**Kick-off: servo motor for machine tool feeds**

Machine tool builders need a compact servo motor that drives a feed screw directly or by belt. We will build a closed, unventilated, three-phase permanent magnet motor with a tachogenerator and a rotor position sensor, 5,000 a year. It is a middle-priced product: cost counts, but after accuracy and life.

**Ratings.** Standstill torque 6.5 Nm at 60 K winding rise and 8 Nm at 100 K, in air of 40 °C. 5.4 Nm at 3000 rpm. Peak 26 Nm. Rotor inertia at most 0.0013 kg m². No brake.

**Amplifier (exists).** 200 V link, block currents, 20 A at standstill, 67 A peak. It supplies 15 V and expects three switched position signals 120 electrical degrees apart, a three-phase speed voltage with star point of about 40 V at 3000 rpm, and a thermistor trip at 150 °C.

**Machine side.** IEC 60072 flange FF115, IM B5: spigot 95 j6 x 3, four 9 mm holes on a 115 mm circle. Shaft end 19 k6 x 40 with a 6 x 6 x 32 key and an M6 centre thread. A belt may pull 750 N across the middle of the shaft end; bearings must last 10,000 h at that load and full speed.

**Cables.** They leave toward the flange end: Pg21 for power, a 12-pin M23 receptacle for signals. Add a spare Pg9 entry at the side.

**Room and mass.** At most 355 mm behind the flange face, inside a 130 mm square around the shaft, except for the cable connection, which may rise 115 mm above the shaft axis. At most 12.5 kg.

**Environment.** Coolant splash and fine swarf, IP64.

**Means.** We are a medium-sized motor factory with winding, machining, press and welding shops, and the usual outside foundries, forges, moulders, sheet-metal shops, extruders and stockists.

**Design reasoning**

**What the feed axis asks**

Three load cases govern. Standstill at 8 Nm sets the heat. The 26 Nm peak sets current and torque path. The belt sets shaft and front bearing: 750 N acts 20 mm ahead of the flange. At 3000 rpm the induced voltage must stay well below the 200 V link.

**A long, slim rotor**

I choose a 58 mm stator bore and a 132 mm stack, 100 mm outside. A 70 mm bore would need only 132 x (58/70)² = 91 mm of stack, but inertia at equal torque grows with the diameter squared. In the slim rotor, magnets give 0.00034 kg m², core 0.0005 and the rest about 0.0002, in all under 0.0011. The wide one comes to about 0.0014 and misses the limit.

The magnets are samarium-cobalt tiles, 3 mm thick. Ferrite gives less than half the flux, so the stack would more than double and the motor would pass 355 mm.

**Winding for block currents**

Six poles and 18 slots take nine full-pitch coils, three to a phase. Each phase conducts for 40° of shaft angle per pole, so its voltage should stay flat that long. A full-pitch coil under 54° magnets has a 54° flat. Nine slots with coils around single teeth would shorten the end turns, but their coil sides are 20° short of a pole pitch, which leaves 34°.

Each coil has 14 turns of three 1.06 mm wires. Two phases carry current through 168 conductors: 168 x 0.75 T x 0.130 m x 0.0285 m = 0.47 Nm/A at best. After stagger, leakage and warm magnets I count on 0.41, an estimate to be tested. Then 8 Nm takes 19.5 A, and 67 A gives 27 Nm before saturation. Cold, at 0.43 Nm/A, the motor induces 0.43 x 314 = 135 V at 3000 rpm.

**Smooth at low speed**

Magnets pull toward the teeth every 20°. Skewed slots would cure that but hinder winding. Instead the magnets lie in four rows, each turned 5° from the next, so the main pulses cancel. The flat shrinks to 39°, 1° short of the 40° wanted; if the ripple shows in tests, 55° tiles on narrower ribs restore it.

Two kinds of stamped rotor sheet carry ribs that set the tiles. Turned over, each serves two of the four packs. The sheets' bore is 24.98 ±0.03 mm on a 25.03 mm seat, 0.015 to 0.085 mm tight, and a tab in a shaft keyway clocks them.

A 20.2 g tile pulls outward with 0.0202 x 0.0265 x 314² = 53 N at 3000 rpm. Glue holds that, at 0.07 MPa; a 0.5 mm glass bandage backs it up. Over the bandage the rotor measures 57 mm, which leaves a 0.5 mm gap.

**Shaft and bearings**

The bearings' middles lie 18 and 255 mm behind the flange. The front one carries 750 x 275/237 = 870 N, and about 16 N of rotor weight. A 6204 (12.7 kN) lasts (12.7/0.886)³ = 2,950 million turns, or 16,000 h. A slimmer 6004 (about 9.9 kN) gives under 8,000 h and fails.

The front bearing locates the rotor, clamped by a steel cap. The rear 6203 floats against a 105 N wave spring, so heat growth shows at the feedback end and not at the pulley.

The shaft is C45. Its weakest place is the front circlip's 19 mm groove: bending 750 x 31 / 673 mm³ = 35 MPa, torsion 26,000 / 1,347 mm³ = 19 MPa, both before notch effect. A circlip groove can raise the bending about fivefold, to 175 MPa at every turn, so fatigue strength isn't shown: it has to be worked out before release, and may call for a stronger steel. The belt bows the shaft by about 0.03 mm at the rotor, small against the gap.

The bearing goes on from the front, so the shaft can't have a large shoulder there. A ground 24 mm sleeve, shrunk on against the circlip, gives the pulley its stop and the lip seal its track.

**A body that needs few cuts**

The housing is a 113 mm square 6063 extrusion, sawn and bored to 100 mm. Cast with 1° of draft, its 207 mm bore would differ by 7 mm from end to end, all to be machined away.

Four M5 tie rods run through the corner voids and clamp the shields. Screws at both ends would need eight tapped holes in the extrusion; the rods need none. At 3.5 Nm each rod pulls 3.5/(0.2 x 0.005) = 3.5 kN. A housing 70 K warmer adds about 3 kN, and an M5 rod of class 8.8 is good for about 8 kN. So the torque is a maximum.

The shields, cover, box and lid are die cast in A380, which at this volume gives thin walls, ribs and bosses with little machining. They have draft throughout, and 0.5 mm of stock on most faces that are turned. The front shield has a narrow neck behind the flange, which makes room for M8 screws and for the rods' nuts; it costs four slides in the die.

**Speed and position behind the rear bearing**

A six-pole magnet ring turns in a small wound stator with 88 turns a coil. Two phases in series give about 1,056 x 0.8 T x 0.009 m x 5.5 m/s = 42 V at 3000 rpm, before leakage. A second ring passes three Hall switches 40° apart on a round board, at a distance of 0.9 mm. A steel collar between the rings screens them from each other.

Dowels, notches, keyways and flats set the angles of both stators, the rotor and the rings. Arc slots in the tachogenerator's carrier trim ±5°.

**Connections**

A terminal box behind the motor would add some 65 mm and break the length limit. Over the stator it would need openings in the housing. It sits on the rear shield, so leads rise directly from the winding's rear end through a window and a grommet to three M4 studs. Both main entries face the flange. The earth screw ends in the shield's own thread. Three thermistors, one in each phase, lie in the rear end turns.

**Keeping coolant out**

A lip ring closes the shaft exit and an O-ring each housing joint. The O-ring's 1.5 mm cord sits in 1.15 mm, a squeeze of 23%. Foam gaskets under cover, box and lid are pressed from 1.5 to 1 mm, down to metal stops.

**Assembly and service**

The wound stator goes into the warm housing from the rear, over its dowel, against a ledge. The rotor, with the front shield already on, enters from the front. The rear shield follows with its rods, and the nuts go on in front. Then come spring, tachogenerator, board, box and covers. With the rear cover off, the board, hub and carrier come out without opening the motor.

**Check against the brief**

- 6.5 Nm at 60 K: to be tested. Copper loss is about (16 A)² x 0.3 ohm for two warm phases = 77 W, so the body must shed 1.3 W/K.
- 8 Nm at 100 K: the rise is to be tested, and so is the torque: within 20 A it needs 0.40 Nm/A, and 0.41 is an estimate. The winding reaches 40 + 100 = 140 °C, so slot liners, wedges and phase separators are a class F laminate, PET faced with aramid, good to 155 °C. Plain PET is good to about 130 °C, and the 150 °C trip wouldn't protect it. Even a motor sold for 6.5 Nm needs the laminate: the amplifier's 20 A can heat each one this far, and failed film can put the winding's voltage on the frame. The laminate costs more than PET.
- 5.4 Nm at 3000 rpm, and 26 Nm peak: to be tested; the peak has little margin in current, 63 of 67 A before saturation, which must be calculated first. If this or the 8 Nm falls short, the stack must grow.
- Inertia: met by calculation, just under 0.0011 kg m² of the 0.0013 allowed.
- Belt load and life: fatigue life met by calculation, 16,000 h at the front bearing against 10,000 h; the shaft's own fatigue strength is open; the grease's life in a hot motor is to be tested.
- Flange, shaft end and cable entries: met, with spigot 95 j6 x 3, four 9 mm holes on 115 mm, shaft end 19 k6 x 40, key 6 x 6 x 32, M6 thread, Pg21 and 12-pin M23 toward the flange, and Pg9 at the side. There is no brake.
- Amplifier signals: layout met; speed voltage and timing to be tested. The small board plugs' 150 °C rating needs the supplier's confirmation, or other plugs must replace them.
- Room: met. 321 mm long (limit 355), 58.3 mm from the axis at the rating plate's screws (65), 103.9 mm above it at the lid (115).
- Mass: 10.5 kg by budget against 12.5 kg, to be weighed.
- IP64: to be tested.
- Cost at 5,000 a year: not costed.

design.py (build123d, millimetres) builds the pieces and their assembly, and ends with product, the parts list, where each made piece names the folder of its shop programs. Part 1 of 3:

FILE: design.py
"""Permanent magnet servo motor, frame 63: 6.5/8 Nm at standstill, 3000 rpm, with tachogenerator and rotor position sensor.

The shaft lies along x, with the flange face at x = 0. Pieces on the shaft's axis are built along their own z;
their x runs across the motor and their y points up. Outlines of turned faces are lists of (radius, z).
"""

from collections import namedtuple
from functools import cache
from math import atan2, cos, degrees, hypot, radians, sin, sqrt, tan

from build123d import *


# ---- Body and stations along the shaft
BODY, BODY_CORNER = 113, 21
AXIS_HEIGHT = BODY / 2
HOUSING_AT, HOUSING_LENGTH = 47, 207
REAR_AT, REAR_LENGTH = HOUSING_AT + HOUSING_LENGTH, 61
GASKET, GASKET_FITTED, GASKET_LAND, STOP = 1.5, 1, 3.2, 7  # closed-cell nitrile, squeezed by a third down to cast stops
FLAT_SEAL, FLAT_SEAL_FITTED = 1, 0.8  # solid nitrile, under the connector and the plugs
SCREW_SEAL, SCREW_SINK = (4.2, 8, 1), 8.4  # DIN 7603 A 4 x 8, under the screws that pass through an outer wall
COVER_AT = REAR_AT + REAR_LENGTH + GASKET_FITTED
STOCK = 0.5  # on cast faces that are machined
CAST_BLEND = 1
LEAD_IN = 0.5
ROD_SQUARE, ROD, ROD_HOLE, ROD_LENGTH, ROD_ENTERS, ROD_THREAD = 92, 5, 5.5, 230, 10, 15
CLEARANCE = {3: 3.4, 4: 4.5, 5: 5.5}
PITCH = {2.5: 0.45, 3: 0.5, 4: 0.7, 5: 0.8, 6: 1, 8: 1.25}
TAP_DRILL = {2.5: 2.05, 3: 2.5, 4: 3.3, 5: 4.2, 6: 5, 8: 6.8}

# ---- Front shield; the mounting face is IEC 60072 FF115, IM B5, with holes of 9 for M8 screws
FLANGE, FLANGE_ROUND, FLANGE_THICK = 104, 138, 8
SPIGOT, SPIGOT_HIGH, MOUNT_CIRCLE, MOUNT_HOLE = 95, 3, 115, 9
SPIGOT_LIMITS = (-0.009, 0.013)  # j6
NECK_FLAT, NECK_BLEND, FLAT_BLEND, NECK_WALL, PLATE_AT = 31, 5, 3, 4, 40
NECK_DIAGONAL = (FLANGE + NECK_FLAT) / sqrt(8)
NECK_RIB, NECK_RIB_FROM, NUT_SEAT_FROM, SLIDE_DRAFT = 3, 10, 59.5, 2
BOLT_SEAT_FROM = 48.5  # from here outward the flange's back is milled flat, for M8 washers of 16
RECESS, RECESS_FLOOR, FRONT_WALL = 87, 6.5, 3
NOSE, NOSE_FACE, RECESS_RIB, RECESS_RIB_FACE, RECESS_RIBS = 40, 1.5, 5, 2, 8
CAP_CIRCLE, CAP_BOSS, CAP_BOSS_FACE, CAP_SEAT = 54, 13, 3, 7.5
SHAFT_GAP, SLEEVE, SLEEVE_LEAD_IN = 25, 24, (0.3, 1)  # the sleeve's face is the shaft end's shoulder, in the flange's plane
SEAL, SEAL_AT, SEAL_WIDE = 32, 3.5, 4  # behind the nose
FRONT_HUB, FRONT_HUB_END, CAP_LOBE = 55, 26, 8.5
RELIEF_WIDE, RELIEF_LONG, RELIEF_FLOOR = 2, 36, 5
REGISTER, REGISTER_LONG, REGISTER_PLAY, REGISTER_INSIDE = 100, 7, 0.03, 94.4
CORD, GROOVE, GROOVE_WIDE, GROOVE_FROM = 1.5, 97.7, 2, 2.5  # O-ring 97 x 1.5

# ---- Housing: an extrusion with a void in each corner
PROFILE_BORE, PROFILE_WALL, VOID_TIP, ROD_LIP = 97.2, 2.6, 1.2, 2
LEDGE, LEDGE_WIDE = 98, 4  # bored; the stator stops on it
PLATE_SIZE, PLATE_THICK, PLATE_MIDDLE, PLATE_SCREWS, PLATE_PILOT, PLATE_HOLE = (74, 26), 0.5, (86, 23.5), 64, 1.8, 2.5

# ---- Bearings (bore, outside, width, inner ring's shoulder) and what locates them
Bearing = namedtuple("Bearing", "bore outside width shoulder")
FRONT_BEARING, FRONT_BEARING_AT = Bearing(20, 47, 14, 28.6), 11  # 6204, locating
REAR_BEARING, REAR_BEARING_AT = Bearing(17, 40, 12, 24.4), 249  # 6203, floating
BEARING_RELIEF, JOURNAL_OVER = 41, 0.01
JOURNAL_LIMITS = {FRONT_BEARING: (0.002, 0.011), REAR_BEARING: (0.001, 0.012)}  # k5 and k6, over the bearing's bore
Circlip = namedtuple("Circlip", "groove thick wide back")
FRONT_CLIP, REAR_CLIP, CORE_CLIP = Circlip(19, 1.2, 1.3, 2.6), Circlip(16.2, 1, 1.1, 2.3), Circlip(23.9, 1.2, 1.3, 3)  # DIN 471
CAP, CAP_THICK, CAP_SPIGOT, CAP_BORE, CAP_RELIEF_DEEP = 64, 5, 1.6, 28.6, 1.2
CAP_AT = FRONT_BEARING_AT + FRONT_BEARING.width
SPRING, SPRING_FITTED, SPRING_STRIP, SPRING_BITE = (32, 39), 2, 0.46, 0.15  # three waves, about 105 N

# ---- Stators: 18 slots, 6 poles, nine full-pitch coils in one layer
Core = namedtuple("Core", "outside bore tooth mouth tip slot_end liner wedge length cuff overhang reach at")
SHEET, SLOTS, POLES, BOND = 0.5, 18, 6, 0.05
STATOR = Core(REGISTER, 58, 4.8, 2.4, 30.2, 43.5, 0.25, 2.5, 132, 3, 23, 47.5, 86)
TACHO = Core(62, 36, 2.6, 1.4, 19, 26, 0.15, 0.2, 11, 0.3, 8, 29, 280)
TIP_ROUND, WEDGE_FILM = 0.3, 0.35
# Timing. A notch behind the lowest tooth of each stack slides over a dowel, and all north poles are centred on the shaft's keyways.
# The Hall switches then turn over as a pole's middle passes a slot; the carrier's arc slots trim what the fits leave.
Dowel = namedtuple("Dowel", "d long stands")  # ISO 2338 m6; stands: how far into the bore
DOWELS = {STATOR: Dowel(4, 8, 1.5), TACHO: Dowel(2.5, 6, 1.2)}
NOTCH_ANGLE, NOTCH_PLAY, DOWEL_TIGHT = 270, 0.1, 0.02
SLOT_PITCH, COILS, FIRST_SLOT = 360 / SLOTS, SLOTS // 2, 40
COIL_SPAN = 360 / POLES
# An end turn, section by section: angle and height of its inner edge, the same of its outer edge, and the radii
# between which it lies. Heights are shares of the overhang, radii of the room from the wedge to the core's reach.
END_TURN = [(7, 0.33, -5.5, 0.43, 0.60, 0.97), (9, 0.39, -2, 0.77, 0.66, 0.99), (13, 0.42, 9, 0.98, 0.65, 0.98),
            (20, 0.43, 20, 1, 0.57, 0.91), (30, 0.43, 30, 1, 0.36, 0.70), (40, 0.43, 40, 1, 0.14, 0.48),
            (46, 0.42, 50, 0.98, 0.06, 0.40), (50, 0.39, 62, 0.77, 0.05, 0.39), (52.5, 0.33, 65, 0.43, 0.05, 0.43)]
COIL_START, COIL_FINISH = (10, 0.81), (50, 0.23)  # where a coil's wire leaves its crest: angle, share of the room
THERMISTOR, THERMISTOR_AT, SENSED_COILS = (2.5, 9), (20, 0.74), (1, 2, 3)  # a bead in one coil of each phase: angle, share of the room
LACING = 0.8
# A separator stands in each crossing of two phases: wide, high, thick; the angle that it faces, its radius, how far it is set aside, and its foot over the stack.
SEPARATOR, SEPARATOR_ANGLE, SEPARATOR_RADIUS, SEPARATOR_ASIDE, SEPARATOR_FOOT = (24, 15, 0.25), 53, 39.3, -2.5, 8

# ---- Rotor
CORE_SEAT, ROTOR_CORE, MAGNET_THICK, BANDAGE_THICK, SHRINK = 25, 50, 3, 0.5, 0.03
MAGNET_ROWS, MAGNET_ARC, CORE_HOLE, CORE_HOLE_CIRCLE = 4, 54, 7, 36
PACK, STAGGER = STATOR.length / MAGNET_ROWS, SLOT_PITCH / MAGNET_ROWS  # each row has its pack of sheets, stacked to height within half a sheet
ROW_TURNS = [(row - (MAGNET_ROWS - 1) / 2) * STAGGER for row in range(MAGNET_ROWS)]
MAGNET_LONG, POLE_RIB = PACK - 0.5, (2.4, 0.8)  # ribs between the tiles: wide, high
CORE_SHIM = (25.1, 35, 1)  # DIN 988; picked from 0.1 to 2 to take up what the packs' height leaves
MAGNET_OUTSIDE = ROTOR_CORE + 2 * MAGNET_THICK
END_PLATE_THICK, END_PLATE_LEDGE, END_PLATE_SHRINK = 5, 3, 0.05
END_PLATE_BORE = CORE_SEAT + SHRINK - END_PLATE_SHRINK
CORE_SHRINK, CORE_BORE_LIMITS = 0.05, (-0.03, 0.03)  # the punched bore grips the shaft at both of its limits
CORE_BORE = CORE_SEAT + SHRINK - CORE_SHRINK
STACK_END = STATOR.at + STATOR.length
CORE_CLIP_AT = STACK_END + END_PLATE_THICK + CORE_SHIM[2]
CORE_SEAT_END = CORE_CLIP_AT + 4

# ---- Shaft; its end is DIN 748 19 k6 x 40, with a key to DIN 6885 A and a centre hole DIN 332 DR M6
Key = namedtuple("Key", "wide long deep middle")
SHAFT_END, SHAFT_END_LONG, SHAFT_CHAMFER, KEY_ANGLE = 19, 40, 1, 168
SHAFT_END_LIMITS = (0.002, 0.015)  # k6
DRIVE_KEY = Key(6, 32, 3.5, -20)
END_THREAD, END_THREAD_DEEP, END_DRILL_DEEP, END_CONE = 6, 16, 21, 9.6
SHAFT_BODY, SHAFT_NECK, STUB, STUB_PLAY, STUB_AT, STUB_END = 28, 22, 12, 0.02, 275, 299.5
TACHO_KEY = Key(4, 14, 2.5, 286)
CORE_KEYWAY, TAB_PLAY = Key(6, 150, 1.4, 157), 0.1  # open at the rear, for the tabs of the rotor's sheets
STUB_THREAD, STUB_THREAD_DEEP, STUB_DRILL_DEEP, STUB_CONE = 4, 12, 15, 6

# ---- Rear shield and cover
SHELL_DRAFT, CORE_DRAFT, BOSS_DRAFT = 0.7, 1, 2  # the shield's sides lean to leave the die
REAR_WALL, REAR_RIM, REAR_HUB, REAR_HUB_SPAN, REAR_RIB = 4, 3, 49, (-6, 13), 3
WINDOW, WINDOW_AT, EDGE_STRIP = (42, 10), 37, 0.7
COVER_SQUARE, POST, RAIL, RAIL_AT = 89, 8, 8, 52
BOX_SEAT = 55.4
PORT_AT, PORT_THREAD, PORT_HEAD, PORT_FACE, PORT_BOSS, PORT_BOSS_TO = (12, -10), 8, 14.5, 56, 12, 43.5
PORT_CORE, PORT_CORE_TO, PORT_SCREW_LONG = 6, 46.5, 12
ROD_TAP_DEEP, ROD_DRILL_DEEP, M4_TAP_DEEP, M4_DRILL_DEEP = 11.5, 14, 9, 11
ROD_CORE = 3
COVER_THICK, COVER_SKIN, COVER_EDGE, COVER_SINK_DEEP = 5, 2.5, 2, 3.6
LIP, LIP_HIGH, LIP_PLAY, CAP_DRAFT = 1.8, 2.5, 0.4, 4
REAR_END = BODY - 2 * REAR_LENGTH * tan(radians(SHELL_DRAFT))
REAR_END_CORNER = BODY_CORNER - (BODY - REAR_END) / 2

# ---- Feedback unit
CARRIER_AT = REAR_AT + REAR_HUB_SPAN[1]
CARRIER, CARRIER_LONG, CARRIER_FLOOR, CARRIER_HOLE, CARRIER_ROOM, CARRIER_PILOT = 67, 35, 3, 32, 60, 4
EAR_RADIUS, EAR_ANGLE, EAR_WIDE, EAR_ARC, TIMING_ARC, EAR_BOSS = 43, 30, 10, 14, 10, 9
BOARD_AT, BOARD, BOARD_THICK, BOARD_HOLE = CARRIER_AT + CARRIER_LONG, 78, 1.6, 18
BOARD_RADIUS, BOARD_ANGLE, BOARD_BOSS, BOARD_SCREW_HOLE, M3_TAP_DEEP, M3_DRILL_DEEP = 35, 90, 6.5, 3.2, 7.5, 9.5
HUB_LONG, HUB_COLLAR, TACHO_RING, POSITION_RING = 25, (15, 21), (28, 35, 9), (24, 34, 4)
RING_FLAT, PULLER_CIRCLE = 1, 18  # a flat over the keyway clocks each ring; two M3 holes take a puller
HUB_WASHER = (4.5, 16, 3)
HALL_RADIUS, HALL_ANGLES = 14, (10, 50, 90)  # 120 electrical degrees apart
HALL_BODY, HALL_LEG = (1.3, 2.9, 1.1), (0.6, 0.4, 0.15)  # SOT-23
Socket = namedtuple("Socket", "ways at facing")  # Molex Pico-Lock 1.5, side entry, surface mounted; at: the middle of its back
BOARD_SOCKET, TACHO_SOCKET, THERMISTOR_SOCKET = Socket(12, (-13, 22), 90), Socket(4, (-3, -15), 270), Socket(2, (-25, 2), 180)
SOCKET_PITCH, SOCKET_DEEP, SOCKET_HIGH, SOCKET_END, PLUG_ENTERS, PLUG_STANDS = 1.5, 6.1, 2, 2.6, 4, 2.5
BOARD_NOTCH, BOARD_NOTCH_FROM, BOARD_NOTCH_ANGLE = 6, 24, 300  # open to the rim, so that the board goes on past the tachogenerator's leads
TACHO_FIRST_COIL = 6

# ---- Terminal box, around the middle of its foot
BOX_AT, BOX_RIM, BOX_HIGH, BOX_CORNER, BOX_TAPER = 287, (65, 79), 41, 3, 6.5
BOX_FOOT = tuple(side - 2 * BOX_HIGH * tan(radians(BOX_TAPER)) for side in BOX_RIM)
FRONT_PAD, SIDE_PAD, BACK_PAD, ENTRY_HIGH = 67, 28, 22, 21.5
BOX_MOUTH, BOX_FLOOR, BOX_FLOOR_THICK = (57, 73), (49, 64), 3.5
BOX_SCREWS, LEAD_HOLE_AT, COLLAR, COLLAR_LONG, COLLAR_HOLE, LEAD_HOLE = (39, 55), (-13, 13), 18.6, 3, 19, 14.5
GROMMET, GROMMET_BORE, GROMMET_RIM = 15, 11.5, (17.5, 1.5)
LID_SCREWS, LID_POST, LID_THICK, LID_SKIN, LID_SEAT, LID_NOTCH = (56, 70), 9, 5.5, 2.5, 2.6, 11
Entry = namedtuple("Entry", "thread pitch drill head high long slot")
POWER_ENTRY, POWER_ENTRY_AT = Entry(28.3, 1.588, 27, 31, 2.2, 6, 16), 16  # DIN 40430 Pg21
SIDE_ENTRY = Entry(15.2, 1.411, 14, 19, 2.7, 6, 11)  # DIN 40430 Pg9
CONNECTOR_AT, CONNECTOR_HOLE, CONNECTOR_SCREWS, CONNECTOR_SCREW = -19.5, 20, 19.8, 2.5  # M23 flange receptacle
CONNECTOR_FLANGE, CONNECTOR_BARREL, CONNECTOR_LONG, CONNECTOR_THREAD = (25.4, 2.5), 22, 20, (23, 8)
CONNECTOR_BACK, CONNECTOR_PINS, DUST_CAP = 7, (12, 5), (26, 11, 1.5)  # pins on two circles
CONNECTOR_RIB, CONNECTOR_WALL, CONNECTOR_RIB_HIGH, CONNECTOR_TAP_DEEP, CONNECTOR_DRILL_DEEP = 5, 8, 36, 5.4, 6.2
STUD_AT, STUD_PITCH, TERMINAL_SCREWS, TERMINAL_BOSS, TERMINAL_BOSS_HIGH = 12, 14, (8, 53), 7, 6.5
TERMINAL_BLOCK, TERMINAL_EAR, STUD_SEAT, STUD_BOSS, STUD_BOSS_HIGH = (16, 46, 9), (8, 3), 6.5, 8.5, 1.5
BARRIER, BARRIER_HIGH, BARRIER_SPAN = 1.6, 21, (-13, 5.5)  # beside each stud, and out past its lug's barrel
EARTH_AT, EARTH_BOSS, EARTH_FACE, EARTH_HIGH, EARTH_SCREW_LONG = (-6, BOX_SCREWS[1] / 2), 9, 10, 11, 20  # over a rail of the rear shield
EARTH_BAY = (22, 36)  # cores out the far pad, behind the earth boss: wide, reach
BOX_SCREW_SEAT, SPOT_FACE, TOOTHED_WASHER = 3, 8.5, (4.3, 8, 0.5)  # DIN 6798 A, M4, drawn flat
LUG, LUG_THICK, LUG_REACH, LUG_BARREL = 8, 0.8, 12, (3.9, 5)  # DIN 46234 4-2.5
WASHER, SPRING_WASHER = (4.3, 9, 0.8), (4.3, 9, 0.5)  # ISO 7089 and DIN 137, M4
BOX_Z = AXIS_HEIGHT + BOX_SEAT + GASKET_FITTED
LID_Z = BOX_Z + BOX_HIGH + GASKET_FITTED


def lean(height, angle):
    return height * tan(radians(angle))


def polar(radius, angle):
    return radius * cos(radians(angle)), radius * sin(radians(angle))


def corners(wide, high=None):
    return [(i * wide / 2, j * (high or wide) / 2) for i, j in ((1, 1), (-1, 1), (-1, -1), (1, -1))]


def around(radius, first, count):
    return [polar(radius, first + 360 * k / count) for k in range(count)]


def mirrored(half):
    return half + [(x, -y, *r) for x, y, *r in half[::-1]]


def section(*points, plane=Plane.XZ):
    """A closed outline; a point's third number rounds that corner."""
    with BuildSketch() as outline:
        Polygon(*[p[:2] for p in points], align=None)
        for p in points:
            if len(p) > 2:
                fillet(outline.vertices().sort_by_distance((*p[:2], 0))[0], p[2])
    return plane * outline.sketch


def ring(inside, outside, start, end):
    return section((inside / 2, start), (outside / 2, start), (outside / 2, end), (inside / 2, end))


def pin(tip, tip_z, root_z, draft=BOSS_DRAFT):
    """A round boss or core pin that widens from its tip to its root."""
    with BuildPart() as boss:
        revolve(section((0, tip_z), (tip / 2, tip_z), (tip / 2 + lean(abs(root_z - tip_z), draft), root_z), (0, root_z)), Axis.Z)
    return boss.part


def web(start, end, wide, tip_z, root_z, draft=BOSS_DRAFT):
    """A round-ended rib between two points that widens from its tip to its root."""
    run = Vector(*end) - Vector(*start)
    root = wide + 2 * lean(abs(root_z - tip_z), draft)
    with BuildPart() as rib:
        with BuildSketch(Plane.XY.offset(root_z)):
            with Locations(Vector(*start) + run / 2):
                SlotCenterToCenter(run.length, root, rotation=degrees(atan2(run.Y, run.X)))
        extrude(amount=tip_z - root_z, taper=draft)
    return rib.part


def tapped(size, tap_deep, drill_deep):
    """A blind tapped hole, from z = 0 downward, ending in the drill's point."""
    core = TAP_DRILL[size] / 2
    with BuildPart() as hole:
        revolve(section((0, 0), (size / 2, 0), (size / 2, -tap_deep), (core, -tap_deep), (core, -drill_deep), (0, -drill_deep - lean(core, 31))), Axis.Z)
    return hole.part


def register(face, way):
    """A shield's register with its O-ring groove, from the tip to the joint face; way: the side on which it stands."""
    r, tip = (REGISTER - REGISTER_PLAY) / 2, face + way * REGISTER_LONG
    near, far = face + way * GROOVE_FROM, face + way * (GROOVE_FROM + GROOVE_WIDE)
    return [(r - LEAD_IN, tip), (r, tip - way * LEAD_IN), (r, far), (GROOVE / 2, far), (GROOVE / 2, near), (r, near), (r, face)]


# ======================================================================== Front shield
BEYOND = BODY  # a radius clear of every piece
SPIGOT_OUTLINE = [(SPIGOT / 2 - LEAD_IN, -SPIGOT_HIGH), (SPIGOT / 2, LEAD_IN - SPIGOT_HIGH), (SPIGOT / 2, 0)]
SEAL_BORE = [(SEAL / 2 + LEAD_IN, SEAL_AT + SEAL_WIDE + LEAD_IN), (SEAL / 2, SEAL_AT + SEAL_WIDE), (SEAL / 2, SEAL_AT), (SHAFT_GAP / 2, SEAL_AT), (SHAFT_GAP / 2, NOSE_FACE)]
CLIP_ROOM = SEAL_BORE[0]
FRONT_BORE = [(FRONT_BEARING.outside / 2 + LEAD_IN, FRONT_HUB_END), (FRONT_BEARING.outside / 2, FRONT_HUB_END - LEAD_IN),
              (FRONT_BEARING.outside / 2, FRONT_BEARING_AT), (BEARING_RELIEF / 2, FRONT_BEARING_AT)]
NECK_FLOOR = RECESS_FLOOR + FRONT_WALL
FRONT_END = HOUSING_AT + REGISTER_LONG
CAP_SCREWS = around(CAP_CIRCLE / 2, 0, 4)
MOUNT_HOLES = around(MOUNT_CIRCLE / 2, 45, 4)
RODS = corners(ROD_SQUARE)


def neck_pocket():
    """The room between flange and plate at one corner, along +x; both its walls lean for the slides."""
    far, floor = FLANGE_ROUND / 2 + 5, PLATE_AT - lean(NUT_SEAT_FROM - NECK_DIAGONAL, SLIDE_DRAFT)
    back = lambda u: FLANGE_THICK - lean(u - FLANGE_ROUND / 2, SLIDE_DRAFT) + 0.2
    with BuildPart() as pocket:
        extrude(section((NECK_DIAGONAL, back(NECK_DIAGONAL), 0.8), (far, back(far)), (far, PLATE_AT + 2), (NUT_SEAT_FROM, PLATE_AT + 2),
                        (NUT_SEAT_FROM, PLATE_AT), (NECK_DIAGONAL, floor, NECK_BLEND)), amount=BODY / 2, both=True)
    return pocket.part


def neck_rib():
    """A wedge that rises from the neck's flat to the plate's edge."""
    foot = FLANGE / 2 - 1
    with BuildPart() as rib:
        extrude(section((foot, NECK_RIB_FROM), (FLANGE / 2, NECK_RIB_FROM), (BODY / 2 - 0.2, PLATE_AT), (foot, PLATE_AT)), amount=NECK_RIB, both=True)
        flanks = mirrored([(foot, -NECK_RIB / 2 - lean(BODY / 2 - foot, CAP_DRAFT)), (BODY / 2, -NECK_RIB / 2)])
        extrude(section(*flanks, plane=Plane.XY), amount=HOUSING_AT, dir=(0, 0, 1), mode=Mode.INTERSECT)
    return rib.part


def neck_blend():
    """The round between a flat of the neck and the plate."""
    foot, top = FLANGE / 2, PLATE_AT - 0.3
    with BuildPart() as blend:
        with BuildSketch(Plane.XZ):
            with Locations((foot - 1, top - FLAT_BLEND)):
                Rectangle(FLAT_BLEND + 1, FLAT_BLEND + 1, align=(Align.MIN, Align.MIN))
            with Locations((foot + FLAT_BLEND, top - FLAT_BLEND)):
                Circle(FLAT_BLEND, mode=Mode.SUBTRACT)
        extrude(amount=NECK_FLAT, both=True)
    return blend.part


def neck_room():
    """The hollow of the neck, which the rear die forms."""
    deep, mouth = FRONT_END + STOCK - RELIEF_FLOOR, FRONT_END + STOCK
    wall = lambda z: REGISTER_INSIDE / 2 - lean(mouth - z, CORE_DRAFT)
    with BuildPart() as room:
        # behind each flat a relief cores out the heavy place where neck and flange meet
        revolve(section((wall(NECK_FLOOR), NECK_FLOOR), (wall(RELIEF_FLOOR), RELIEF_FLOOR, 0.6), (wall(RELIEF_FLOOR) - RELIEF_WIDE + 0.3, RELIEF_FLOOR, 0.6),
                        (wall(NECK_FLOOR) - RELIEF_WIDE - 0.1, NECK_FLOOR)), Axis.Z)
        with BuildSketch(Plane.XY.offset(NECK_FLOOR)):
            with PolarLocations(0, 2, angular_range=180):
                Rectangle(BODY, RELIEF_LONG)
        extrude(amount=RELIEF_FLOOR - NECK_FLOOR, taper=CAP_DRAFT, mode=Mode.INTERSECT)
        revolve(section((0, mouth), (wall(mouth), mouth), (wall(NECK_FLOOR), NECK_FLOOR), (0, NECK_FLOOR)), Axis.Z)
        with BuildSketch(Plane.XY.offset(mouth)):
            side = 2 * (NECK_DIAGONAL - NECK_WALL + lean(deep, CORE_DRAFT))
            Rectangle(side, side, rotation=45)
        extrude(amount=-deep, taper=CORE_DRAFT, mode=Mode.INTERSECT)
    return room.part


def flange_recess():
    """The eight pockets inside the spigot, between nose, ribs and screw bosses."""
    mouth = -SPIGOT_HIGH - STOCK
    rim, nose = RECESS / 2 - lean(RECESS_RIB_FACE - mouth, CAP_DRAFT), NOSE / 2 + lean(RECESS_RIB_FACE - NOSE_FACE, CAP_DRAFT)
    with BuildPart() as recess:
        with BuildSketch(Plane.XY.offset(RECESS_RIB_FACE)) as pockets:
            Circle(rim)
            Circle(nose, mode=Mode.SUBTRACT)
            with PolarLocations(RECESS / 2, RECESS_RIBS, start_angle=180 / RECESS_RIBS):
                Rectangle(RECESS, RECESS_RIB, mode=Mode.SUBTRACT)
            fillet(pockets.vertices().filter_by(lambda v: abs(v.Y) > 1), 1.5 * CAST_BLEND)
        extrude(amount=RECESS_FLOOR - RECESS_RIB_FACE, taper=CAP_DRAFT)
        fillet(recess.edges().group_by(Axis.Z)[-1], CAST_BLEND)
        revolve(section((0, mouth), (RECESS / 2, mouth), (rim, RECESS_RIB_FACE), (nose, RECESS_RIB_FACE), (NOSE / 2, NOSE_FACE), (0, NOSE_FACE)), Axis.Z)
        with PolarLocations(0, len(CAP_SCREWS)):
            add(web((NOSE / 2 - 4, 0), (CAP_CIRCLE / 2, 0), CAP_BOSS, CAP_BOSS_FACE, RECESS_FLOOR + 1, CAP_DRAFT), mode=Mode.SUBTRACT)
    return recess.part


@cache
def cast_front_shield():
    """Die casting: two halves along the shaft, and a slide on each of the four sides."""
    with BuildPart() as shield:
        with BuildSketch(Plane.XY.offset(-STOCK)):
            Rectangle(FLANGE, FLANGE)
            Circle(FLANGE_ROUND / 2, mode=Mode.INTERSECT)
        extrude(amount=PLATE_AT + STOCK + 1)
        with PolarLocations(0, 4):
            add(neck_blend())
        with PolarLocations(0, 4, start_angle=45):
            add(neck_pocket(), mode=Mode.SUBTRACT)
        with BuildPart():
            with BuildSketch(Plane.XY.offset(PLATE_AT - 1)):
                RectangleRounded(BODY, BODY, BODY_CORNER)
            extrude(amount=HOUSING_AT + STOCK - PLATE_AT + 1)
            slope = section((0, PLATE_AT - 2), (BEYOND, PLATE_AT - 2), (BEYOND, PLATE_AT), (NUT_SEAT_FROM, PLATE_AT), (0, PLATE_AT - lean(NUT_SEAT_FROM, SLIDE_DRAFT)))
            for angle in (45, 135, 225, 315):
                extrude(slope.rotate(Axis.Z, angle), amount=BEYOND, both=True, mode=Mode.SUBTRACT)
        with PolarLocations(0, 4):
            add(neck_rib())
        add(pin(SPIGOT + 1.6 * STOCK, -SPIGOT_HIGH - STOCK, -STOCK))
        add(pin(REGISTER + 1.6 * STOCK, FRONT_END + STOCK, HOUSING_AT + STOCK))
        add(flange_recess(), mode=Mode.SUBTRACT)
        add(neck_room(), mode=Mode.SUBTRACT)
        with Locations(*CAP_SCREWS):
            add(pin(SCREW_SINK, CAP_SEAT, CAP_BOSS_FACE, CAP_DRAFT), mode=Mode.SUBTRACT)
        add(pin(FRONT_HUB, FRONT_HUB_END + STOCK, NECK_FLOOR))
        with PolarLocations(0, len(CAP_SCREWS)):
            add(web((FRONT_HUB / 2 - 4, 0), (CAP_CIRCLE / 2, 0), CAP_LOBE, FRONT_HUB_END + STOCK, NECK_FLOOR))
        seat, step = FRONT_BEARING.outside / 2 - STOCK, SEAL_AT + STOCK
        revolve(section((0, NOSE_FACE), (SHAFT_GAP / 2 - 0.6, NOSE_FACE), (SHAFT_GAP / 2 - 0.3, step), (SEAL / 2 - 0.7, step), (SEAL / 2 - 0.3, CLIP_ROOM[1]), CLIP_ROOM,
                        (BEARING_RELIEF / 2, FRONT_BEARING_AT - 0.4), (BEARING_RELIEF / 2 + 0.1, FRONT_BEARING_AT + STOCK), (seat - 0.3, FRONT_BEARING_AT + STOCK),
                        (seat + 0.2, FRONT_HUB_END + STOCK), (0, FRONT_HUB_END + STOCK)), Axis.Z, mode=Mode.SUBTRACT)
    return shield.part


def make_front_shield():
    with BuildPart() as shield:
        add(cast_front_shield())
        revolve(section((0, -SPIGOT_HIGH - 1), (0, -SPIGOT_HIGH), *SPIGOT_OUTLINE, (BEYOND, 0), (BEYOND, -SPIGOT_HIGH - 1)), Axis.Z, mode=Mode.SUBTRACT)
        revolve(section((0, FRONT_END + 1), (0, FRONT_END), *register(HOUSING_AT, 1), (BEYOND, HOUSING_AT), (BEYOND, FRONT_END + 1)), Axis.Z, mode=Mode.SUBTRACT)
        revolve(section((0, NOSE_FACE), *SEAL_BORE[::-1], (CLIP_ROOM[0], FRONT_BEARING_AT), *FRONT_BORE[::-1], (CAP / 2 + 1, FRONT_HUB_END),
                        (CAP / 2 + 1, FRONT_HUB_END + 1), (0, FRONT_HUB_END + 1)), Axis.Z, mode=Mode.SUBTRACT)
        with BuildSketch(Plane.XY.offset(FLANGE_THICK)):
            with PolarLocations(BOLT_SEAT_FROM, len(MOUNT_HOLES), start_angle=45):
                Rectangle(BODY / 4, BODY / 2, align=(Align.MIN, Align.CENTER))
        extrude(amount=2, mode=Mode.SUBTRACT)
        with Locations(*MOUNT_HOLES):
            with Locations(Rot(180, 0, 0)):
                CounterSinkHole(MOUNT_HOLE / 2, MOUNT_HOLE / 2 + 1, FLANGE_THICK + 1, 90)
        with Locations(*CAP_SCREWS):
            Hole(CLEARANCE[4] / 2)
        with Locations(*[(x, y, HOUSING_AT) for x, y in RODS]):
            Hole(ROD_HOLE / 2, HOUSING_AT - PLATE_AT + 1)
    return shield.part


# ======================================================================== Housing
HOUSING_MOUTH = (lean(1.5, 30), 1.5)  # lead-in for the O-rings, across and long
STATOR_SHOULDER = STATOR.at - HOUSING_AT
FRONT_SEAT_DEEP, STATOR_DOWEL_AT = STATOR_SHOULDER - LEDGE_WIDE, STACK_END - 10  # the dowel guides the stack nearly all the way in
PLATE_HOLES = [(PLATE_MIDDLE[0] + way * PLATE_SCREWS / 2, PLATE_MIDDLE[1]) for way in (-1, 1)]


def on_dowel(core, z):
    """The inner end of a stack's dowel, which points outward."""
    return Rot(0, 0, NOTCH_ANGLE) * Location((core.outside / 2 - DOWELS[core].stands, 0, z), (0, 90, 0))


def dowel_hole(core):
    with BuildPart() as hole:
        Cylinder((DOWELS[core].d - DOWEL_TIGHT) / 2, DOWELS[core].long + 1, align=(Align.CENTER, Align.CENTER, Align.MIN))
    return hole.part


def housing_profile():
    with BuildSketch() as voids:
        RectangleRounded(BODY - 2 * PROFILE_WALL, BODY - 2 * PROFILE_WALL, BODY_CORNER - PROFILE_WALL)
        Circle(REGISTER / 2 + PROFILE_WALL, mode=Mode.SUBTRACT)
        # solid where bore and flats meet, so that the stator's heat gets out
        Rectangle(BODY, 36, mode=Mode.SUBTRACT)
        Rectangle(36, BODY, mode=Mode.SUBTRACT)
        fillet(voids.vertices().filter_by(lambda v: abs(min(abs(v.X), abs(v.Y)) - 18) < 0.01), VOID_TIP)
        # two lips guide each tie rod, which clocks the shields
        with PolarLocations(hypot(*RODS[0]) + 1.5, 4, start_angle=45):
            with GridLocations(0, ROD_HOLE + ROD_LIP, 1, 2):
                SlotOverall(7, ROD_LIP, mode=Mode.SUBTRACT)
    with BuildSketch() as profile:
        RectangleRounded(BODY, BODY, BODY_CORNER)
        Circle(PROFILE_BORE / 2, mode=Mode.SUBTRACT)
        add(voids.sketch, mode=Mode.SUBTRACT)
    return profile.sketch


def make_housing():
    r, (wide, long) = REGISTER / 2, HOUSING_MOUTH
    with BuildPart() as housing:
        extrude(housing_profile(), amount=HOUSING_LENGTH, dir=(0, 0, 1))
        revolve(section((0, 0), (r + wide, 0), (r, long), (r, FRONT_SEAT_DEEP), (0, FRONT_SEAT_DEEP)), Axis.Z, mode=Mode.SUBTRACT)
        revolve(section((0, HOUSING_LENGTH), (r + wide, HOUSING_LENGTH), (r, HOUSING_LENGTH - long), (r, STATOR_SHOULDER), (0, STATOR_SHOULDER)), Axis.Z, mode=Mode.SUBTRACT)
        Hole(LEDGE / 2)
        with Locations(on_dowel(STATOR, STATOR_DOWEL_AT - HOUSING_AT)):
            add(dowel_hole(STATOR), mode=Mode.SUBTRACT)
        with Locations(*[Location((-BODY / 2, y, x - HOUSING_AT), (0, -90, 0)) for x, y in PLATE_HOLES]):
            Hole(PLATE_PILOT / 2, PROFILE_WALL + 1)
    return housing.part


def make_rating_plate():
    with BuildPart() as plate:
        with BuildSketch():
            RectangleRounded(*PLATE_SIZE, 0.5)
            with GridLocations(PLATE_SCREWS, 0, 2, 1):
                Circle(PLATE_HOLE / 2, mode=Mode.SUBTRACT)
        extrude(amount=PLATE_THICK)
    return plate.part


def make_tie_rod():
    with BuildPart() as rod:
        Cylinder(ROD / 2, ROD_LENGTH, align=(Align.CENTER, Align.CENTER, Align.MIN))
        chamfer(rod.edges().filter_by(GeomType.CIRCLE), LEAD_IN)
    return rod.part


# ======================================================================== Rear shield and cover
COVER_SCREWS = corners(COVER_SQUARE)
EARS = around(EAR_RADIUS, EAR_ANGLE, 3)
BOX_SCREW_HOLES = corners(*BOX_SCREWS)
BOX_STOPS = [*BOX_SCREW_HOLES, EARTH_AT]
LEAD_HOLES = [(LEAD_HOLE_AT[0], way * LEAD_HOLE_AT[1]) for way in (1, -1)]  # power, signal
RAIL_DEEP = BOX_SEAT - RAIL_AT + RAIL / 2 + 2
REAR_BORE = [(REAR_BEARING.outside / 2 + LEAD_IN, REAR_HUB_SPAN[0]), (REAR_BEARING.outside / 2, REAR_HUB_SPAN[0] + LEAD_IN),
             (REAR_BEARING.outside / 2, REAR_HUB_SPAN[1] - LEAD_IN), (REAR_BEARING.outside / 2 + LEAD_IN, REAR_HUB_SPAN[1])]


def under_box(x, y):
    """A point of the box's foot, on the rear shield's seat."""
    return Location((y, BOX_SEAT, BOX_AT + x - REAR_AT), (-90, 0, 0))


def on_port(out):
    return Location((-out, PORT_AT[1], PORT_AT[0]), (0, -90, 0))


def feedback_room():
    """The hollow of the rear shield, which the rear die forms."""
    mouth, side = REAR_LENGTH + STOCK, REAR_END - 2 * REAR_RIM
    hub_end, corner = REAR_HUB_SPAN[1] + STOCK, hypot(*COVER_SCREWS[0])
    with BuildPart() as room:
        with BuildSketch(Plane.XY.offset(mouth)):
            RectangleRounded(side, side, REAR_END_CORNER - REAR_RIM)
        extrude(amount=REAR_WALL - mouth, taper=CORE_DRAFT)
        with PolarLocations(0, 4, start_angle=45):
            add(web((corner, 0), (corner + 10, 0), POST, mouth, REAR_WALL, SHELL_DRAFT), mode=Mode.SUBTRACT)
        with GridLocations(BOX_SCREWS[1], 0, 2, 1):
            add(web((0, RAIL_AT), (0, RAIL_AT + 10), RAIL, mouth, REAR_WALL, SHELL_DRAFT), mode=Mode.SUBTRACT)
        add(web((-PORT_BOSS_TO - PORT_BOSS / 2, PORT_AT[1]), (-BEYOND / 2 - 5, PORT_AT[1]), PORT_BOSS, PORT_AT[0] + PORT_BOSS / 2 + 1, REAR_WALL), mode=Mode.SUBTRACT)
        add(pin(REAR_HUB, hub_end, REAR_WALL), mode=Mode.SUBTRACT)
        with PolarLocations(0, len(EARS), start_angle=EAR_ANGLE):
            add(web((REAR_HUB / 2 - 2, 0), (EAR_RADIUS, 0), REAR_RIB, hub_end - 2, REAR_WALL), mode=Mode.SUBTRACT)
        with Locations(*EARS):
            add(pin(EAR_BOSS, hub_end, REAR_WALL), mode=Mode.SUBTRACT)
        fillet(room.edges().group_by(Axis.Z)[0], CAST_BLEND)
    return room.part


@cache
def cast_rear_shield():
    """Die casting, parted at the face that meets the housing; a slide cores the port."""
    seat, tip = REAR_BEARING.outside / 2 - STOCK, -REGISTER_LONG - STOCK
    with BuildPart() as shield:
        with BuildSketch(Plane.XY.offset(-STOCK)):
            RectangleRounded(BODY, BODY, BODY_CORNER)
        extrude(amount=REAR_LENGTH + 2 * STOCK, taper=SHELL_DRAFT)
        add(pin(REGISTER + 1.6 * STOCK, tip, -STOCK))
        revolve(section((0, tip), (REGISTER_INSIDE / 2, tip), (REGISTER_INSIDE / 2 - 0.5, 0, 0.8), (0, 0)), Axis.Z, mode=Mode.SUBTRACT)
        add(pin(REAR_HUB, REAR_HUB_SPAN[0] - STOCK, 0))
        add(feedback_room(), mode=Mode.SUBTRACT)
        revolve(section((0, tip), (seat + 0.15, tip), (seat - 0.2, REAR_WALL / 2), (seat + 0.2, REAR_HUB_SPAN[1] + STOCK), (0, REAR_HUB_SPAN[1] + STOCK)), Axis.Z, mode=Mode.SUBTRACT)
        run = (WINDOW[0] - WINDOW[1]) / 2
        add(web((-run, WINDOW_AT), (run, WINDOW_AT), WINDOW[1], 0, REAR_WALL, CAP_DRAFT), mode=Mode.SUBTRACT)
        with Locations(*RODS):
            add(pin(ROD_CORE, ROD_TAP_DEEP, -STOCK, 2.5), mode=Mode.SUBTRACT)
        with Locations(on_port(0)):
            add(pin(PORT_CORE, PORT_CORE_TO, BODY / 2, 1.5), mode=Mode.SUBTRACT)
    return shield.part


def make_rear_shield():
    tip, (hub_front, hub_end) = -REGISTER_LONG, REAR_HUB_SPAN
    with BuildPart() as shield:
        add(cast_rear_shield())
        revolve(section((0, tip - 1), (0, hub_front), (REAR_HUB / 2 + 1, hub_front), (REAR_HUB / 2 + 1, tip), *register(0, -1), (BEYOND, 0), (BEYOND, tip - 1)), Axis.Z, mode=Mode.SUBTRACT)
        revolve(section((0, hub_front), *REAR_BORE, (REAR_HUB / 2 + 1, hub_end), (REAR_HUB / 2 + 1, hub_end + 1), (0, hub_end + 1)), Axis.Z, mode=Mode.SUBTRACT)
        with BuildSketch(Plane.XY.offset(hub_end)):
            with Locations(*EARS):
                Circle(EAR_BOSS / 2 + 0.5)
        extrude(amount=1, mode=Mode.SUBTRACT)
        split(bisect_by=Plane.XY.offset(REAR_LENGTH), keep=Keep.BOTTOM)
        split(bisect_by=Plane.ZX.offset(BOX_SEAT), keep=Keep.BOTTOM)
        with Locations(*[Location((x, y, 0), (180, 0, 0)) for x, y in RODS]):
            add(tapped(ROD, ROD_TAP_DEEP, ROD_DRILL_DEEP), mode=Mode.SUBTRACT)
        with Locations(*[(x, y, REAR_LENGTH) for x, y in COVER_SCREWS]):
            add(tapped(4, M4_TAP_DEEP, M4_DRILL_DEEP), mode=Mode.SUBTRACT)
        with Locations(*[(x, y, hub_end) for x, y in EARS]):
            Hole(2, hub_end + 1)
        with Locations(*[under_box(*p) for p in BOX_STOPS]):
            Hole(2, RAIL_DEEP)
        with Locations(*[under_box(*p) for p in LEAD_HOLES]):
            CounterSinkHole(COLLAR_HOLE / 2, COLLAR_HOLE / 2 + LEAD_IN, 6, 90)
        # a plugged port, here for the leak test of the closed motor
        with Locations(on_port(PORT_FACE + 1)):
            CounterSinkHole(PORT_THREAD / 2, PORT_HEAD / 2 + 1, PORT_FACE - PORT_BOSS_TO + 3, 90)
    return shield.part


def cover_outline():
    with BuildSketch() as outline:
        RectangleRounded(REAR_END, REAR_END, REAR_END_CORNER)
    return outline.sketch


def make_rear_cover():
    reach = REAR_END / 2 - REAR_RIM - LIP_PLAY - LIP / 2 - lean(LIP_HIGH, CAP_DRAFT)
    with BuildPart() as cover:
        extrude(cover_outline(), amount=COVER_THICK, taper=BOSS_DRAFT + 1)
        fillet(cover.edges().group_by(Axis.Z)[-1], COVER_EDGE)
        with BuildSketch():
            RectangleRounded(2 * reach - LIP - 2, 2 * reach - LIP - 2, 30)
        extrude(amount=COVER_THICK - COVER_SKIN, taper=2 * CAP_DRAFT, mode=Mode.SUBTRACT)
        fillet(cover.edges(Select.LAST).group_by(Axis.Z)[-1], 1)
        with PolarLocations(0, 4):
            add(web((reach, -18), (reach, 18), LIP, -LIP_HIGH, 0, CAP_DRAFT))
        with Locations(*COVER_SCREWS):
            add(pin(STOP, -GASKET_FITTED, 0, 2 * CAP_DRAFT))
            add(pin(SCREW_SINK, COVER_THICK - COVER_SINK_DEEP, COVER_THICK, 2 * CAP_DRAFT), mode=Mode.SUBTRACT)
            add(pin(CLEARANCE[4], COVER_THICK - COVER_SINK_DEEP, -GASKET_FITTED, CAP_DRAFT), mode=Mode.SUBTRACT)
    return cover.part


def make_cover_gasket():
    with BuildPart() as gasket:
        with BuildSketch():
            add(cover_outline())
            RectangleRounded(REAR_END - 2 * GASKET_LAND, REAR_END - 2 * GASKET_LAND, REAR_END_CORNER - GASKET_LAND, mode=Mode.SUBTRACT)
        extrude(amount=GASKET)
    return gasket.part


# ======================================================================== Stators
def half_slot(core, radius, inset=0.0):
    """Half the width of a slot between parallel teeth."""
    return lean(radius, SLOT_PITCH / 2) - (core.tooth / 2 + inset) / cos(radians(SLOT_PITCH / 2))


def slot_round(core):
    """Radius of a slot's round bottom."""
    rise = sin(radians(SLOT_PITCH / 2))
    return (core.slot_end * rise - core.tooth / 2) / (1 + rise)


def slot_room(core, inset, start):
    """A slot from the radius start outward, inset from its walls."""
    wide, middle = half_slot(core, start, inset), core.slot_end - slot_round(core)
    x, y = polar(slot_round(core) - inset, 90 + SLOT_PITCH / 2)
    with BuildSketch() as room:
        with BuildLine():
            Polyline((middle + x, y), (start, wide), (start, -wide), (middle + x, -y))
            ThreePointArc((middle + x, -y), (core.slot_end - inset, 0), (middle + x, y))
        make_face()
    return room.sketch


def slot_outline(core):
    with BuildSketch() as slot:
        add(slot_room(core, 0, core.tip))
        fillet(slot.vertices().group_by(Axis.X)[0], TIP_ROUND)
        with Locations((core.bore / 2, 0)):
            Rectangle(4, core.mouth)
    return slot.sketch


def stator_rim(core):
    dowel = DOWELS[core]
    with BuildSketch() as rim:
        Circle((core.outside - BOND) / 2)
        with PolarLocations(core.outside / 2, 1, start_angle=NOTCH_ANGLE):
            RectangleRounded(2 * (dowel.stands + 2 * NOTCH_PLAY), dowel.d + NOTCH_PLAY, TIP_ROUND, mode=Mode.SUBTRACT)
    return rim.sketch


def lamination(core):
    slot = slot_outline(core)
    with BuildPart() as sheet:
        with BuildSketch():
            add(stator_rim(core))
            Circle(core.bore / 2, mode=Mode.SUBTRACT)
            with PolarLocations(0, SLOTS):
                add(slot, mode=Mode.SUBTRACT)
        extrude(amount=SHEET)
    return sheet.part


def make_stator_lamination():
    return lamination(STATOR)


def make_tacho_lamination():
    return lamination(TACHO)


LINER_FROM, LINER_LONG = STATOR.tip + TIP_ROUND, STATOR.length + 2 * STATOR.cuff
WEDGE_BEND = 2 * WEDGE_FILM  # outside radius


def slot_band(core, inset, start, end, corner):
    """The part of a slot between two radii, inset from its walls, with round corners toward the bore."""
    return mirrored([(start, -half_slot(core, start, inset), corner), (end, -half_slot(core, end, inset))])


def make_slot_liner():
    with BuildPart() as liner:
        with BuildSketch():
            add(slot_room(STATOR, 0, LINER_FROM))
            add(slot_room(STATOR, STATOR.liner, LINER_FROM), mode=Mode.SUBTRACT)
        extrude(amount=LINER_LONG)
    return liner.part


def make_slot_wedge():
    """A channel that lies on the tooth tips; its legs lap the liner from inside by over 2."""
    top = STATOR.tip + STATOR.wedge
    with BuildPart() as wedge:
        with BuildSketch():
            add(section(*slot_band(STATOR, STATOR.liner, STATOR.tip, top, WEDGE_BEND), plane=Plane.XY))
            add(section(*slot_band(STATOR, STATOR.liner + WEDGE_FILM, STATOR.tip + WEDGE_FILM, top, WEDGE_BEND - WEDGE_FILM), plane=Plane.XY), mode=Mode.SUBTRACT)
        extrude(amount=LINER_LONG, dir=(0, 0, 1))
    return wedge.part

@cache
def coil(core):
    """One coil: two sides a pole pitch apart, and end turns that pass outside the coil before and inside the next."""
    start, end = core.tip + core.wedge, core.slot_end - core.liner - 0.15
    side = mirrored([(start, -half_slot(core, start, core.liner), 0.5), (end, -half_slot(core, end, core.liner), slot_round(core) - core.liner - 0.2)])
    half, foot = core.length / 2, core.cuff + 0.3
    sides = [section(*side, plane=Plane.XY.offset(half + foot).rotated((0, 0, angle))) for angle in (0, COIL_SPAN)]
    turn = []
    for inner_angle, inner_high, outer_angle, outer_high, low, high in END_TURN:
        near, far = (start + share * (core.reach - start) for share in (low, high))
        inner, outer = (Vector(*polar((near + far) / 2, a), half + h * core.overhang) for a, h in ((inner_angle, inner_high), (outer_angle, outer_high)))
        outward = Vector(*polar(1, (inner_angle + outer_angle) / 2))
        plane = Plane((inner + outer) / 2, x_dir=outward, z_dir=outward.cross(inner - outer))
        thick, wide = (far - near) / 2, (inner - outer).length / 2
        corner = 0.7 * min(thick, wide)
        turn.append(section(*mirrored([(-thick, -wide, corner), (thick, -wide, corner)]), plane=plane))
    last = section(*side, plane=Plane((0, 0, half + foot), x_dir=(*polar(1, COIL_SPAN), 0), z_dir=(0, 0, -1)))
    # the turns are drawn as one bundle
    with BuildPart() as wire:
        loft([sides[0], turn[0]], ruled=True)
        loft(turn)
        loft([turn[-1], last], ruled=True)
        mirror(about=Plane.XY)
        for face in sides:
            extrude(face, amount=2 * (half + foot), dir=(0, 0, -1))
    return wire.part


def coil_end(core, number, end):
    """Radius and angle of a place on a coil's crest."""
    start = core.tip + core.wedge
    return start + end[1] * (core.reach - start), FIRST_SLOT + 2 * number * SLOT_PITCH + end[0]


BEAD_RADIUS, BEAD_HIGH = coil_end(STATOR, 0, THERMISTOR_AT)[0], STATOR.overhang - 1 - THERMISTOR[1] / 2


def on_separator(way):
    """The middle of the separator outside a coil's inner bend, at the rear (1) or the front (-1); z points outward."""
    return Rot(0, 0, SEPARATOR_ANGLE) * Location(Plane.YZ) * Pos(SEPARATOR_ASIDE, way * (STATOR.length / 2 + SEPARATOR_FOOT + SEPARATOR[1] / 2), SEPARATOR_RADIUS)


def make_phase_separator():
    with BuildPart() as separator:
        with BuildSketch():
            RectangleRounded(*SEPARATOR[:2], 1)
        extrude(amount=SEPARATOR[2])
    return separator.part


def stator_coil(sensed=False):
    """Its sides fill the wedges' channels, and the lacing presses its end turns flat on the separators.

    In a sensed coil the wires of the rear end turn part round a thermistor.
    """
    wide, high, thick = SEPARATOR
    inside = slot_band(STATOR, STATOR.liner + WEDGE_FILM, STATOR.tip + WEDGE_FILM, STATOR.tip + STATOR.wedge, WEDGE_BEND - WEDGE_FILM)
    with BuildPart() as wire:
        add(coil(STATOR))
        for angle in (0, COIL_SPAN):
            extrude(section(*inside, plane=Plane.XY.rotated((0, 0, angle))), amount=LINER_LONG / 2, both=True)
        for way in (1, -1):
            outer, inner = on_separator(way), Rot(0, 0, -2 * SLOT_PITCH) * on_separator(way) * Pos(0, 0, thick - 3)
            with Locations(outer * Pos(0, way, 0), inner * Pos(0, way, 0)):
                Box(wide + 0.2, high + 2.2, 3, align=(Align.CENTER, Align.CENTER, Align.MIN), mode=Mode.SUBTRACT)
        if sensed:
            with Locations((*polar(BEAD_RADIUS, THERMISTOR_AT[0]), STATOR.length / 2 + BEAD_HIGH + 1)):
                Cylinder((THERMISTOR[0] + BOND) / 2, THERMISTOR[1] + 2, mode=Mode.SUBTRACT)
    return wire.part


def thermistor():
    with BuildPart() as bead:
        Cylinder(THERMISTOR[0] / 2, THERMISTOR[1])
        fillet(bead.edges().filter_by(GeomType.CIRCLE), 0.8)
    return bead.part


# ======================================================================== Rotor
def shaft_outline():
    """From the drive end to the feedback end, without the circlips' grooves."""
    steps = [(SHAFT_END + JOURNAL_OVER, -SHAFT_END_LONG, SHAFT_CHAMFER), (FRONT_BEARING.bore + JOURNAL_OVER, 0, (FRONT_BEARING.bore - SHAFT_END) / 2), (SHAFT_BODY, CAP_AT, LEAD_IN)]
    falls = [(SHAFT_BODY, STATOR.at - END_PLATE_THICK, 0.2), (CORE_SEAT + SHRINK, CORE_SEAT_END, LEAD_IN), (SHAFT_NECK, REAR_BEARING_AT, 0.3),
             (REAR_BEARING.bore + JOURNAL_OVER, STUB_AT, LEAD_IN), (STUB - STUB_PLAY, STUB_END, LEAD_IN)]
    front, rear = [], []
    for (d, z, edge), (_, end, _) in zip(steps, steps[1:] + falls[:1]):
        front += [(d / 2 - edge, z), (d / 2, z + edge), (d / 2, end)]
    for (d, z, edge), (smaller, _, _) in zip(falls, falls[1:] + [(0, 0, 0)]):
        rear += [(d / 2, z - edge), (d / 2 - edge, z), (smaller / 2, z)]
    return list(dict.fromkeys((round(r, 3), z) for r, z in front[:-1])), rear[:-1]


REAR_CLIP_AT = REAR_BEARING_AT + REAR_BEARING.width
CLIP_GROOVES = [(FRONT_CLIP.groove, FRONT_BEARING_AT - FRONT_CLIP.wide, FRONT_CLIP.wide), (REAR_CLIP.groove, REAR_CLIP_AT, REAR_CLIP.wide), (CORE_CLIP.groove, CORE_CLIP_AT, CORE_CLIP.wide)]
KEYWAYS = [(DRIVE_KEY, SHAFT_END), (CORE_KEYWAY, CORE_SEAT), (TACHO_KEY, STUB)]


def make_shaft():
    front, rear = shaft_outline()
    with BuildPart() as shaft:
        revolve(section((0, -SHAFT_END_LONG), *front, *rear, (0, STUB_END)), Axis.Z)
        for groove, z, wide in CLIP_GROOVES:
            revolve(ring(groove, SHAFT_BODY, z, z + wide), Axis.Z, mode=Mode.SUBTRACT)
        for key, seat in KEYWAYS:
            with BuildSketch(Plane.YZ.offset(seat / 2 - key.deep)):
                with Locations((0, key.middle)):
                    SlotOverall(key.long, key.wide, rotation=90)
            extrude(amount=key.wide, mode=Mode.SUBTRACT)
        for end, size, tap_deep, drill_deep, cone in ((Location((0, 0, -SHAFT_END_LONG), (180, 0, 0)), END_THREAD, END_THREAD_DEEP, END_DRILL_DEEP, END_CONE),
                                                      (Location((0, 0, STUB_END)), STUB_THREAD, STUB_THREAD_DEEP, STUB_DRILL_DEEP, STUB_CONE)):
            with Locations(end):
                add(tapped(size, tap_deep, drill_deep), mode=Mode.SUBTRACT)
                CounterSinkHole(1, cone / 2, 1, 60)
    return shaft.part


SLEEVE_LONG, SLEEVE_BORE = FRONT_BEARING_AT - FRONT_CLIP.thick, FRONT_BEARING.bore + JOURNAL_OVER - SHRINK
SLEEVE_OUTLINE = [(SLEEVE / 2 - SLEEVE_LEAD_IN[0], 0), (SLEEVE / 2, SLEEVE_LEAD_IN[1]), (SLEEVE / 2, SLEEVE_LONG)]


def make_shaft_sleeve():
    """Shrunk on against the front circlip: a hub is drawn up to its face, and the lip ring runs on it."""
    r = SLEEVE_BORE / 2
    with BuildPart() as sleeve:
        revolve(section((r, 0), *SLEEVE_OUTLINE, (r + 0.3, SLEEVE_LONG), (r, SLEEVE_LONG - 0.3)), Axis.Z)
    return sleeve.part


def rotor_bore():
    """Its tab clocks each sheet to the shaft's keyways, and backs up the shrink fit."""
    with BuildSketch() as bore:
        Circle(CORE_BORE / 2)
        with Locations((CORE_SEAT / 2 - CORE_KEYWAY.deep + 2 * TAB_PLAY, 0)):
            RectangleRounded(CORE_KEYWAY.wide, CORE_KEYWAY.wide - TAB_PLAY, 0.3, align=(Align.MIN, Align.CENTER), mode=Mode.SUBTRACT)
    return bore.sketch


def ribbed_sheet(turn):
    """Its ribs set the tiles, with their poles so many degrees from the tab; laid on its other face, it turns them the other way."""
    wide, high = POLE_RIB
    with BuildPart() as sheet:
        with BuildSketch():
            Circle((ROTOR_CORE - BOND) / 2)
            with PolarLocations(ROTOR_CORE / 2, POLES, start_angle=turn + COIL_SPAN / 2):
                RectangleRounded(2 * high, wide, 0.3)
            add(rotor_bore(), mode=Mode.SUBTRACT)
            # under the poles' middles, where little flux passes, holes save inertia
            with Locations(*around(CORE_HOLE_CIRCLE / 2, turn, POLES)):
                Circle(CORE_HOLE / 2, mode=Mode.SUBTRACT)
        extrude(amount=SHEET)
    return sheet.part


def make_rotor_lamination():
    return ribbed_sheet(ROW_TURNS[-2])


def make_outer_rotor_lamination():
    return ribbed_sheet(ROW_TURNS[-1])


END_PLATE_OUTLINE = [(MAGNET_OUTSIDE / 2, 0), (MAGNET_OUTSIDE / 2, END_PLATE_LEDGE), (MAGNET_OUTSIDE / 2 + BANDAGE_THICK, END_PLATE_LEDGE),
                     (MAGNET_OUTSIDE / 2 + BANDAGE_THICK, END_PLATE_THICK - LEAD_IN), (MAGNET_OUTSIDE / 2, END_PLATE_THICK)]


def make_end_plate():
    """The bandage runs onto its ledge, and its rim guards the tape on the way into the stator."""
    r = END_PLATE_BORE / 2
    with BuildPart() as plate:
        revolve(section((r + LEAD_IN, 0), *END_PLATE_OUTLINE, (r + LEAD_IN, END_PLATE_THICK), (r, END_PLATE_THICK - LEAD_IN), (r, LEAD_IN)), Axis.Z)
    return plate.part


def make_magnet():
    with BuildPart() as tile:
        revolve(ring(ROTOR_CORE, MAGNET_OUTSIDE, 0, MAGNET_LONG).rotate(Axis.Z, -MAGNET_ARC / 2), Axis.Z, MAGNET_ARC)
    return tile.part


CAP_PILOT = FRONT_BEARING.outside / 2 - 0.05
CAP_OUTLINE = [(CAP_PILOT - 0.3, 0), (CAP_PILOT, 0.3), (CAP_PILOT, CAP_SPIGOT), (CAP / 2 - 0.3, CAP_SPIGOT), (CAP / 2, CAP_SPIGOT + 0.3)]


def make_bearing_cap():
    top = CAP_SPIGOT + CAP_THICK
    with BuildPart() as cap:
        revolve(section((BEARING_RELIEF / 2, 0), *CAP_OUTLINE, (CAP / 2, top - LEAD_IN), (CAP / 2 - LEAD_IN, top), (CAP_BORE / 2 + LEAD_IN, top), (CAP_BORE / 2, top - LEAD_IN),
                        (CAP_BORE / 2, CAP_RELIEF_DEEP), (BEARING_RELIEF / 2, CAP_RELIEF_DEEP)), Axis.Z)
        with Locations(*CAP_SCREWS):
            Hole(2)
    return cap.part


# ======================================================================== Feedback unit
BOARD_SCREWS = around(BOARD_RADIUS, BOARD_ANGLE, 3)
TACHO_SHOULDER = TACHO.at - CARRIER_AT
TACHO_DOWEL_AT = TACHO_SHOULDER + TACHO.length - 3
CARRIER_SPIGOT = [(REAR_BEARING.outside / 2 - 0.32, -CARRIER_PILOT), (REAR_BEARING.outside / 2 - 0.02, 0.3 - CARRIER_PILOT), (REAR_BEARING.outside / 2 - 0.02, 0)]
CARRIER_BORE = [(TACHO.outside / 2 + 0.3, CARRIER_LONG), (TACHO.outside / 2, CARRIER_LONG - 0.3), (TACHO.outside / 2, TACHO_SHOULDER)]


def arc_pad(wide, arc, angle):
    with BuildLine() as middle:
        CenterArc((0, 0), EAR_RADIUS, angle - arc / 2, arc)
    with BuildSketch() as pad:
        SlotArc(middle.edge(), wide)
    return pad.sketch


@cache
def cast_tacho_carrier():
    """Die casting, parted at the face that bears on the rear shield."""
    top, tip = CARRIER_LONG + STOCK, -CARRIER_PILOT - STOCK
    bore = TACHO.outside / 2 - 0.3
    with BuildPart() as carrier:
        add(pin(CARRIER, top, -STOCK, CORE_DRAFT))
        with Locations(*BOARD_SCREWS):
            add(pin(BOARD_BOSS, top, -STOCK, CORE_DRAFT))
        reach = EAR_RADIUS * sin(radians(EAR_ARC / 2)) + EAR_WIDE / 2
        for k in range(len(EARS)):
            with BuildSketch(Plane.XY.offset(-STOCK).rotated((0, 0, EAR_ANGLE + 120 * k))):
                with Locations((EAR_RADIUS + EAR_WIDE / 2, 0)):
                    RectangleRounded(20, 2 * reach, EAR_WIDE / 2, align=(Align.MAX, Align.CENTER))
            extrude(amount=CARRIER_FLOOR + STOCK, taper=CAP_DRAFT)
            extrude(Pos(0, 0, -STOCK) * arc_pad(CLEARANCE[4] + 0.6, TIMING_ARC, EAR_ANGLE + 120 * k), amount=CARRIER_FLOOR + STOCK, dir=(0, 0, 1), taper=CAP_DRAFT, mode=Mode.SUBTRACT)
        add(pin(REAR_BEARING.outside + 1.6 * STOCK, tip, -STOCK))
        revolve(section((0, tip), (CARRIER_HOLE / 2, tip), (CARRIER_HOLE / 2 + 0.4, CARRIER_FLOOR), (CARRIER_ROOM / 2 - 0.3, CARRIER_FLOOR, 1),
                        (CARRIER_ROOM / 2, TACHO_SHOULDER + STOCK), (bore - 0.45, TACHO_SHOULDER + STOCK), (bore, top), (0, top)), Axis.Z, mode=Mode.SUBTRACT)
    return carrier.part
